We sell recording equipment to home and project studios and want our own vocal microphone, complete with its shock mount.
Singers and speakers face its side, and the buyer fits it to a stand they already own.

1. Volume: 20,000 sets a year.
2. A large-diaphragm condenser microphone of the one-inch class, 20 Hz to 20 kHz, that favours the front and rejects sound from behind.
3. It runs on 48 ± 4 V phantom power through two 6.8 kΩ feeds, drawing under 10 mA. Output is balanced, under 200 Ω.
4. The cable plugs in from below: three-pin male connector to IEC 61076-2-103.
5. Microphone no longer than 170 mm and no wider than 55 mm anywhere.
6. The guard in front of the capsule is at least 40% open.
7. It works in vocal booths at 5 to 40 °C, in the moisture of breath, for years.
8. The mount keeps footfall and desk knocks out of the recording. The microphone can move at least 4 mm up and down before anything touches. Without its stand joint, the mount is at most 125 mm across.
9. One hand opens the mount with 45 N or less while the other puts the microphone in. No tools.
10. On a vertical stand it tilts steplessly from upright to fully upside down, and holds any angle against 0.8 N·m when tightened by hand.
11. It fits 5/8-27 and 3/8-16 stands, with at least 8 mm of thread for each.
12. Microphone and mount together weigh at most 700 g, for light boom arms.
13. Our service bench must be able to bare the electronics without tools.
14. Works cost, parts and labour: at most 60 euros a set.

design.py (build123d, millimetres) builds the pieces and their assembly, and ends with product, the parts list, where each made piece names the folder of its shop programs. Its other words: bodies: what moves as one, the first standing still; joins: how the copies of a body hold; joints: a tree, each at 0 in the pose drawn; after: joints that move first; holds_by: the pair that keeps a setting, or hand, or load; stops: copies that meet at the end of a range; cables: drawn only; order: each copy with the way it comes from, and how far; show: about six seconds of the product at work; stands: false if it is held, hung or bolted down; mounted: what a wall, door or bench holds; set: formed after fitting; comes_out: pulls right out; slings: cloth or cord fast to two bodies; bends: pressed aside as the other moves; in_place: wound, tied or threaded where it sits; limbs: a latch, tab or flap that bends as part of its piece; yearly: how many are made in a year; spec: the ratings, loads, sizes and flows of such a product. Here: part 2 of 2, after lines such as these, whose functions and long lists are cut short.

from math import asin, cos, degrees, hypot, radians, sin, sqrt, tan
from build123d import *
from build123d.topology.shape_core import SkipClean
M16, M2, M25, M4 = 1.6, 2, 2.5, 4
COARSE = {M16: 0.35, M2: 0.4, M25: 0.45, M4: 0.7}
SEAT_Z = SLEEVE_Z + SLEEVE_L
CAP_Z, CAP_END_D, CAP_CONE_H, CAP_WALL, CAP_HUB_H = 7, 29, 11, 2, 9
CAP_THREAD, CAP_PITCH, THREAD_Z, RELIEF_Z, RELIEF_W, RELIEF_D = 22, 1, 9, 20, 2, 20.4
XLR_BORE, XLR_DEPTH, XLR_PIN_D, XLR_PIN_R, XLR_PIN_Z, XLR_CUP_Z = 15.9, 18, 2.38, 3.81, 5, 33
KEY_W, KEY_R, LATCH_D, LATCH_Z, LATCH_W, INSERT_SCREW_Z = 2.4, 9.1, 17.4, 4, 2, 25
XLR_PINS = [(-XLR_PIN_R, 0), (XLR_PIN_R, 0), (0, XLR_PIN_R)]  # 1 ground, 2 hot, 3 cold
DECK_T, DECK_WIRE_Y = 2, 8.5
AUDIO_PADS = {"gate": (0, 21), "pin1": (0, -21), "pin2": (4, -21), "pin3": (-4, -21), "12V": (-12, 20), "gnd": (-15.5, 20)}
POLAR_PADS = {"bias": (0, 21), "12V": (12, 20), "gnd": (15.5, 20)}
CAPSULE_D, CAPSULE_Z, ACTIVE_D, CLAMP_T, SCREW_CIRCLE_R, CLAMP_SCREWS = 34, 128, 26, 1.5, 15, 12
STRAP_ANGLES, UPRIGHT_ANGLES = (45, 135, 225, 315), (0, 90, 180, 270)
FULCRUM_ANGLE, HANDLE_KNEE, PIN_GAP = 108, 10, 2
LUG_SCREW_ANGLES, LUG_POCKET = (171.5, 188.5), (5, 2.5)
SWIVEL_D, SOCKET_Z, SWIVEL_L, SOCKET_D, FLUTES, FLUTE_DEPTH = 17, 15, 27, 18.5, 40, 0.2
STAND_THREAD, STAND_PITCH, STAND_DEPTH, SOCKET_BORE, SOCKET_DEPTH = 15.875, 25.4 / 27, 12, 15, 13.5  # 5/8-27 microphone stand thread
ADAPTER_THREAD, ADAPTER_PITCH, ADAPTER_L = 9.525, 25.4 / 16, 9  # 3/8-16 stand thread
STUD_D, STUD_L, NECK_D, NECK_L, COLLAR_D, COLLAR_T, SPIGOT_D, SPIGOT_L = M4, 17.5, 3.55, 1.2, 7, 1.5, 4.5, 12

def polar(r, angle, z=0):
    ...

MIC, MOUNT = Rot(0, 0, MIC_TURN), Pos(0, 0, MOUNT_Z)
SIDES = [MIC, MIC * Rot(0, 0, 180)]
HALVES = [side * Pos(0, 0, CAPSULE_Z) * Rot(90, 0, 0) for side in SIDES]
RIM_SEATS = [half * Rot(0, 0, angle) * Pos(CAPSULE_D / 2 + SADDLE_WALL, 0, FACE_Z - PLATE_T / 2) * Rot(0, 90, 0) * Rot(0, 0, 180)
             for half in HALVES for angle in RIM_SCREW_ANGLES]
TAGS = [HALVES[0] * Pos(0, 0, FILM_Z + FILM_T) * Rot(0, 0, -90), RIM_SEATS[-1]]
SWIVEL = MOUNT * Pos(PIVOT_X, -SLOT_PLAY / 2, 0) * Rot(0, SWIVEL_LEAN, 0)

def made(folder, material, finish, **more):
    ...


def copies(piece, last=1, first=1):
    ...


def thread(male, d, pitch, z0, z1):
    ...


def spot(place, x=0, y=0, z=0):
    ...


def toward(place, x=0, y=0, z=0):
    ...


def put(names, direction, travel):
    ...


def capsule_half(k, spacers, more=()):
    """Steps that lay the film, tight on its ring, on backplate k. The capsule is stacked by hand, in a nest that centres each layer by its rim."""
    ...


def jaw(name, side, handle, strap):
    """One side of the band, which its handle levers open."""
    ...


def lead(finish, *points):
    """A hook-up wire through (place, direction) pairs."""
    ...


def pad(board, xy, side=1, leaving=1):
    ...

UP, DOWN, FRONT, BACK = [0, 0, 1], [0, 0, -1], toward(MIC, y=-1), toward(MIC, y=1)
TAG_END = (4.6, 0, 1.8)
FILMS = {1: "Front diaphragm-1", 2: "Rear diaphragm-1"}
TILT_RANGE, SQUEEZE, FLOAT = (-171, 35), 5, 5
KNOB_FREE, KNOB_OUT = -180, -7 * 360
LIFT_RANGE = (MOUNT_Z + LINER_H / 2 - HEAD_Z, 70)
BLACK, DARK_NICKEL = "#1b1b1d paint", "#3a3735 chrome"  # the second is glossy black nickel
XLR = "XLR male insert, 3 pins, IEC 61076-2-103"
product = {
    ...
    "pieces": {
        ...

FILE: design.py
        "Sleeve": made("sleeve", "brass C360", BLACK),
        "End cap": made("cap", "zinc", BLACK, threads=[thread(False, CAP_THREAD, CAP_PITCH, CAP_Z, CAP_Z + CAP_HUB_H)]),
        "Base": made("base", "zinc", "nickel", threads=[thread(True, CAP_THREAD, CAP_PITCH, THREAD_Z, RELIEF_Z)]),
        "Rail": made("rail", "steel DC01", "nickel"),
        "Deck": made("deck", "zinc", "nickel"),
        "Audio board": made("audio_board", "FR4", "blue"),
        "Polarising board": made("polarising_board", "FR4", "blue"),
        "Isolator": made("isolator", "rubber NR", "black rubber"),

        "Saddle": made("saddle", "ABS", "black plastic"),
        "Backplate": made("backplate", "brass C360", "brass"),
        "Centre bush": made("bush", "acetal (POM)", "white plastic"),
        "Spacer": made("spacer", "PET", "clear"),
        "Centre spacer": made("centre_spacer", "PET", "clear"),
        "Front diaphragm": made("front_diaphragm", "PET", "gold"),
        "Rear diaphragm": made("rear_diaphragm", "PET", "clear"),
        "Clamp ring": made("clamp_ring", "brass C360", "brass"),
        "Clamp band": made("band", "steel C45", BLACK, flexible=True),
        "Liner": made("liner", "foam", "black foam"),
        "Strap": made("strap", "steel C45", BLACK),
        "Handle": made("handle", "spring steel", BLACK, flexible=True),
        "Outer ring": made("ring", "mild steel S235", BLACK),  # butt welded where the hoop closes
        "Upright": made("upright", "steel C45", BLACK),
        "Lug": made("lug", "zinc", BLACK),
        "Swivel": made("swivel", "zinc", BLACK, threads=[thread(False, STAND_THREAD, STAND_PITCH, -SWIVEL_L, STAND_DEPTH - SWIVEL_L)]),
        "Stud": made("stud", "bolt steel 23MnB4", "zinc steel"),
        "Wing knob": made("knob", "PA6-GF30", "black plastic"),
        "XLR insert": {"bought": XLR, "material": "PBT-GF30", "finish": "black plastic", "grams": 3,
                       "threads": [{"male": False, "d": M2, "pitch": COARSE[M2], "from": [0, -XLR_BORE / 2, INSERT_SCREW_Z], "to": [0, 4 - XLR_BORE / 2, INSERT_SCREW_Z]}]},
        "XLR pin": {"bought": XLR, "material": "brass C360", "finish": "gold", "grams": 1},
        "Solder tag": {"bought": "solder tag for M1.6", "material": "brass C260", "finish": "brass"},
        "Cord": {"bought": "braided elastic cord 3 mm", "material": "rubber", "finish": "black rubber", "grams": 2},
        "Cord crimp": {"bought": "oval ferrule for two 3 mm cords, 12 long", "material": "steel DC01", "finish": "blackened steel", "grams": 0.7},
        "Thread adapter": {"bought": "stand thread adapter 5/8-27 to 3/8-16", "material": "brass C360", "finish": "brass", "grams": 9,
                           "threads": [thread(True, STAND_THREAD, STAND_PITCH, 0, ADAPTER_L), thread(False, ADAPTER_THREAD, ADAPTER_PITCH, 0, ADAPTER_L)]},
        "Friction washer": {"bought": "hard fibre washer 4.3 x 12 x 1", "material": "phenolic laminate", "finish": "black plastic", "grams": 0.1},
        "Pressure spacer": {"bought": "hexagon spacer, 7 across flats, 4.3 x 4", "material": "free-cutting steel 11SMnPb30", "finish": "blackened steel", "grams": 0.9},
        "Grommet": {"bought": "grommet, bore 2, for a 4 hole in a 2 panel", "material": "silicone", "finish": "white plastic", "grams": 0.1},
        "Insert screw": {"bought": "ISO7045 M2x6"},
        "Rail screw": {"bought": "ISO7380 M2.5x8"},
        "Head screw": {"bought": "ISO7045 M2x6"},
        "Board screw": {"bought": "ISO7045 M2x6"},
        "Post screw": {"bought": "TAPPING 2.2x9.5"},
        "Post washer": {"bought": "large washer DIN 9021 2.7 x 8 x 0.8", "material": "steel DC01", "finish": "zinc steel", "grams": 0.3},
        "Clamp screw": {"bought": "ISO7045 M1.6x4", "finish": "brass"},
        "Tie screw": {"bought": "ISO7045 M1.6x8", "finish": "brass"},
        "Centre screw": {"bought": "ISO7045 M1.6x4", "finish": "brass"},
        "Rim screw": {"bought": "ISO7045 M1.6x5"},
        "Lug screw": {"bought": "ISO7380 M2.5x10", "finish": "blackened steel"},  # with a locking patch
        "Strap rivet": {"bought": "round head rivet DIN 660 2 x 3", "material": "cold-heading steel C10C", "finish": BLACK, "set": True},
        "Ring rivet": {"bought": "round head rivet DIN 660 2 x 8", "material": "cold-heading steel C10C", "finish": BLACK, "set": True},
        "Nut": {"bought": "ISO4032 M4", "finish": "blackened steel"},
        "Washer": {"bought": "ISO7089 M4", "finish": "blackened steel"},
    },
    "bodies": {
        # Spacer and washers go slack as the knob backs off
        "stand": ["Swivel-1", "Thread adapter-1", "Nut-1", "Pressure spacer-1", "Washer-1", *copies("Friction washer", 2)],
        "knob": ["Wing knob-1", "Stud-1"],
        "ring": ["Lug-1", "Outer ring-1", *copies("Lug screw", 2), *copies("Upright", 4), *copies("Ring rivet", 4), *copies("Cord", 2), *copies("Cord crimp", 2)],
        "cradle": ["Clamp band-1", "Liner-1", *copies("Strap", 4), *copies("Strap rivet", 8), *copies("Handle", 2)],
        "microphone": [name for piece, count in {
            "Grille wall": 2, "Grille crown": 2, "Grille arch": 1, "Head ring": 1, "Sleeve": 1, "End cap": 1, "Base": 1, "XLR insert": 1, "XLR pin": 3, "Insert screw": 1,
            "Rail": 2, "Rail screw": 4, "Deck": 1, "Grommet": 2, "Head screw": 2, "Audio board": 1, "Polarising board": 1, "Board screw": 4,
            "Isolator": 2, "Saddle": 1, "Post screw": 2, "Post washer": 2, "Backplate": 2, "Centre bush": 2, "Spacer": 3, "Centre spacer": 1, "Front diaphragm": 1,
            "Rear diaphragm": 1, "Clamp ring": 2, "Clamp screw": 2 * CLAMP_SCREWS, "Tie screw": 2, "Solder tag": 2, "Centre screw": 1, "Rim screw": 4}.items() for name in copies(piece, count)],
    },
    "joins": [
        # The head is soft soldered in one heat, and plated afterwards
        *[[f"Grille crown-{k}", f"Grille wall-{k}", "solder"] for k in (1, 2)],
        *[[wall, frame, "solder"] for wall in copies("Grille wall", 2) for frame in ("Head ring-1", "Grille arch-1")],
        *[[piece, "Grille arch-1", "solder"] for piece in (*copies("Grille crown", 2), "Head ring-1")],
        *[[f"Clamp ring-{k}", film, "glue"] for k, film in FILMS.items()],  # while stretched; holes and rim are cut afterwards
        *[[handle, "Clamp band-1", "snap"] for handle in copies("Handle", 2)],  # the wire's ends spring into the curl
        *[[f"Centre bush-{k}", f"Backplate-{k}", "press"] for k in (1, 2)],
        *[[f"Cord crimp-{k}", f"Cord-{k}", "crimp"] for k in (1, 2)],
        *[[cord, hook, "tie"] for cord in copies("Cord", 2) for hook in copies("Upright", 4)],  # no knots: its stretch keeps each cord in its hooks
        *[[f"Ring rivet-{k}", "Outer ring-1", "stake"] for k in range(1, 5)],
        *[[rivet, "Clamp band-1", "stake"] for rivet in copies("Strap rivet", 8)],
        ["Nut-1", "Swivel-1", "glue"],  # the hexagon takes the torque; the glue keeps the nut in when the knob is out
        ["Liner-1", "Clamp band-1", "glue"],
        ["Wing knob-1", "Stud-1", "overmould"],
    ],

    "joints": [
        {"name": "knob", "type": "screw", "on": "stand", "moves": "knob", "at": spot(SWIVEL), "axis": [0, 1, 0], "pitch": COARSE[STUD_D], "range": [KNOB_OUT, 0],
         "comes_out": True},
        {"name": "tilt", "type": "hinge", "on": "stand", "moves": "ring", "at": spot(SWIVEL), "axis": [0, 1, 0], "range": TILT_RANGE,
         "after": {"knob": KNOB_FREE}, "holds_by": ["Friction washer-1", "Lug-1"]},
        # The cords let the cradle sway and nod as well
        {"name": "float", "type": "slide", "on": "ring", "moves": "cradle", "at": spot(MOUNT), "axis": UP, "range": [-FLOAT, FLOAT]},
        # The microphone also turns in the open band
        {"name": "lift", "type": "slide", "on": "cradle", "moves": "microphone", "at": spot(MOUNT), "axis": UP, "range": LIFT_RANGE, "comes_out": True,
         "after": {"near jaw": SQUEEZE, "far jaw": SQUEEZE}, "holds_by": ["Liner-1", "Sleeve-1"]},
    ],
    "limbs": [jaw("far jaw", 1, "Handle-1", 2), jaw("near jaw", -1, "Handle-2", 3)],  # the band bends along its whole arc
    "stops": [{"joint": "tilt", "at": angle, "between": ["Lug-1", "Swivel-1"]} for angle in TILT_RANGE]
             + [{"joint": "lift", "at": LIFT_RANGE[0], "between": ["Head ring-1", "Liner-1"]}],
    "slings": [[cord, "ring", "cradle"] for cord in copies("Cord", 2)],
    "bends": [[cord, strap] for cord in copies("Cord", 2) for strap in copies("Strap", 4)],
    "cables": [
        lead("white plastic", (spot(TAGS[0], *TAG_END), DOWN), (spot(MIC, 0, -DECK_WIRE_Y, SEAT_Z), DOWN), pad(0, AUDIO_PADS["gate"], 1, -1)),
        lead("blue plastic", (spot(TAGS[1], *TAG_END), DOWN), (spot(MIC, 0, DECK_WIRE_Y, SEAT_Z), DOWN), pad(1, POLAR_PADS["bias"], 1, -1)),
        *[lead(finish, pad(0, AUDIO_PADS[net], -1), pad(1, POLAR_PADS[net], -1, -1)) for net, finish in (("12V", "red plastic"), ("gnd", "black plastic"))],
        *[lead(finish, pad(0, AUDIO_PADS[f"pin{k}"], -1), (spot(MIC, *pin, XLR_CUP_Z), DOWN))
          for k, pin, finish in zip((1, 2, 3), XLR_PINS, ("black plastic", "red plastic", "white plastic"))],
    ],
    "order": [
        *[{"group": f"film {k}", "steps": [{"put": [film]}, put(f"Clamp ring-{k}", toward(HALVES[k - 1], z=1), 10)]} for k, film in FILMS.items()],
        {"group": "front half", "steps": capsule_half(1, ["Spacer-1", "Centre spacer-1"], ["Solder tag-1", "Centre screw-1"])},
        {"group": "capsule", "steps": [
            *capsule_half(2, "Spacer-2"), put("Spacer-3", FRONT, 10), put("@front half", FRONT, 10),
            put("Tie screw-1", FRONT, 12), put("Tie screw-2", BACK, 12), put("Saddle-1", DOWN, 20), put("Solder tag-2", toward(TAGS[1], z=1), 8),
            *[put(f"Rim screw-{k}", toward(seat, z=1), 8) for k, seat in enumerate(RIM_SEATS, 1)]]},
        *[{"group": f"grille {k}", "steps": [{"put": [f"Grille wall-{k}"]}, put(f"Grille crown-{k}", UP, 5)]} for k in (1, 2)],
        {"group": "head", "steps": [{"put": ["Grille arch-1"]}, put("@grille 1", FRONT, 10), put("@grille 2", BACK, 10), put("Head ring-1", DOWN, 10)]},
        {"group": "top", "steps": [
            {"put": ["Deck-1"]}, put(copies("Grommet", 2), UP, 6), put("Isolator-1", UP, 10), put("Isolator-2", DOWN, 10), put("@capsule", UP, 10),
            put(copies("Post washer", 2), DOWN, 10), put(copies("Post screw", 2), DOWN, 20), put("@head", UP, 60), put(copies("Head screw", 2), DOWN, 15)]},
        {"group": "microphone", "steps": [
            {"put": ["Base-1"]}, put(["XLR insert-1", *copies("XLR pin", 3)], DOWN, 35), put("Insert screw-1", FRONT, 15),
            put(copies("Rail", 2), UP, 10), *[put(f"Rail screw-{k}", toward(side, x=1), 10) for k, side in enumerate(SIDES, 1)],
            put("@top", UP, 10), *[put(f"Rail screw-{k}", toward(side, x=1), 10) for k, side in enumerate(SIDES, 3)],
            put("Audio board-1", FRONT, 20), put(copies("Board screw", 2), FRONT, 10),
            put("Polarising board-1", BACK, 20), put(copies("Board screw", 4, 3), BACK, 10),
            put("Sleeve-1", DOWN, 100), put("End cap-1", DOWN, 30)]},
        {"group": "cradle", "steps": [
            {"put": ["Clamp band-1"]},
            *[put(names, polar(1, angle), 10) for k, angle in enumerate(STRAP_ANGLES, 1) for names in (f"Strap-{k}", copies("Strap rivet", 2 * k, 2 * k - 1))],
            put("Liner-1", UP, 50)]},
        {"group": "suspension", "steps": [
            {"put": ["Outer ring-1"]},
            *[step for k, angle in enumerate(UPRIGHT_ANGLES, 1) for step in (put(f"Upright-{k}", polar(-1, angle), 10), put(f"Ring rivet-{k}", polar(-1, angle), 10))],
            put("Lug-1", [-1, 0, 0], 15), *[put(f"Lug screw-{k}", polar(-1, angle), 12) for k, angle in enumerate(LUG_SCREW_ANGLES, 1)],
            put("@cradle", UP, 50), put("Handle-1", polar(1, FULCRUM_ANGLE), 40), put("Handle-2", polar(1, -FULCRUM_ANGLE), 40),
            # Each cord is crimped to a loop first, and then stretched over its hooks
            *[{"put": [name], "in_place": how} for k in (1, 2) for name, how in ((f"Cord-{k}", "wound"), (f"Cord crimp-{k}", "threaded"))]]},
        {"put": ["Swivel-1"]}, put("Thread adapter-1", toward(SWIVEL, z=-1), 12), put("Nut-1", [0, 1, 0], 8), put("Pressure spacer-1", [0, -1, 0], 8),
        put(copies("Friction washer", 2), toward(SWIVEL, z=1), 20), put("@suspension", [1, 0, 0], 25),
        {"group": "knob", "steps": [{"put": ["Stud-1"]}, put("Wing knob-1", [0, -1, 0], 20)]},
        put("Washer-1", [0, -1, 0], 8), put("@knob", [0, -1, 0], 22), put("@microphone", UP, 70),
    ],
    "show": [
        {"move": {"near jaw": SQUEEZE, "far jaw": SQUEEZE}, "seconds": 0.5}, {"move": {"lift": 40}, "seconds": 0.8}, {"move": {"lift": 0}, "seconds": 0.8},
        {"move": {"near jaw": 0, "far jaw": 0}, "seconds": 0.4},
        {"move": {"float": -3}, "seconds": 0.2}, {"move": {"float": 2}, "seconds": 0.3}, {"move": {"float": 0}, "seconds": 0.2},
        {"move": {"knob": KNOB_FREE}, "seconds": 0.6}, {"move": {"tilt": -60}, "seconds": 1}, {"move": {"tilt": 0}, "seconds": 1}, {"move": {"knob": 0}, "seconds": 0.6},
    ],
    "stands": False,
    "mounted": ["Thread adapter-1"],
    "spec": {"volts": 48, "watts": 0.17, "mates": [["Swivel-1", "5/8-27"], ["Thread adapter-1", "3/8-16"]], "loads": [{"joint": "tilt", "newton_metres": 0.8}]},
}
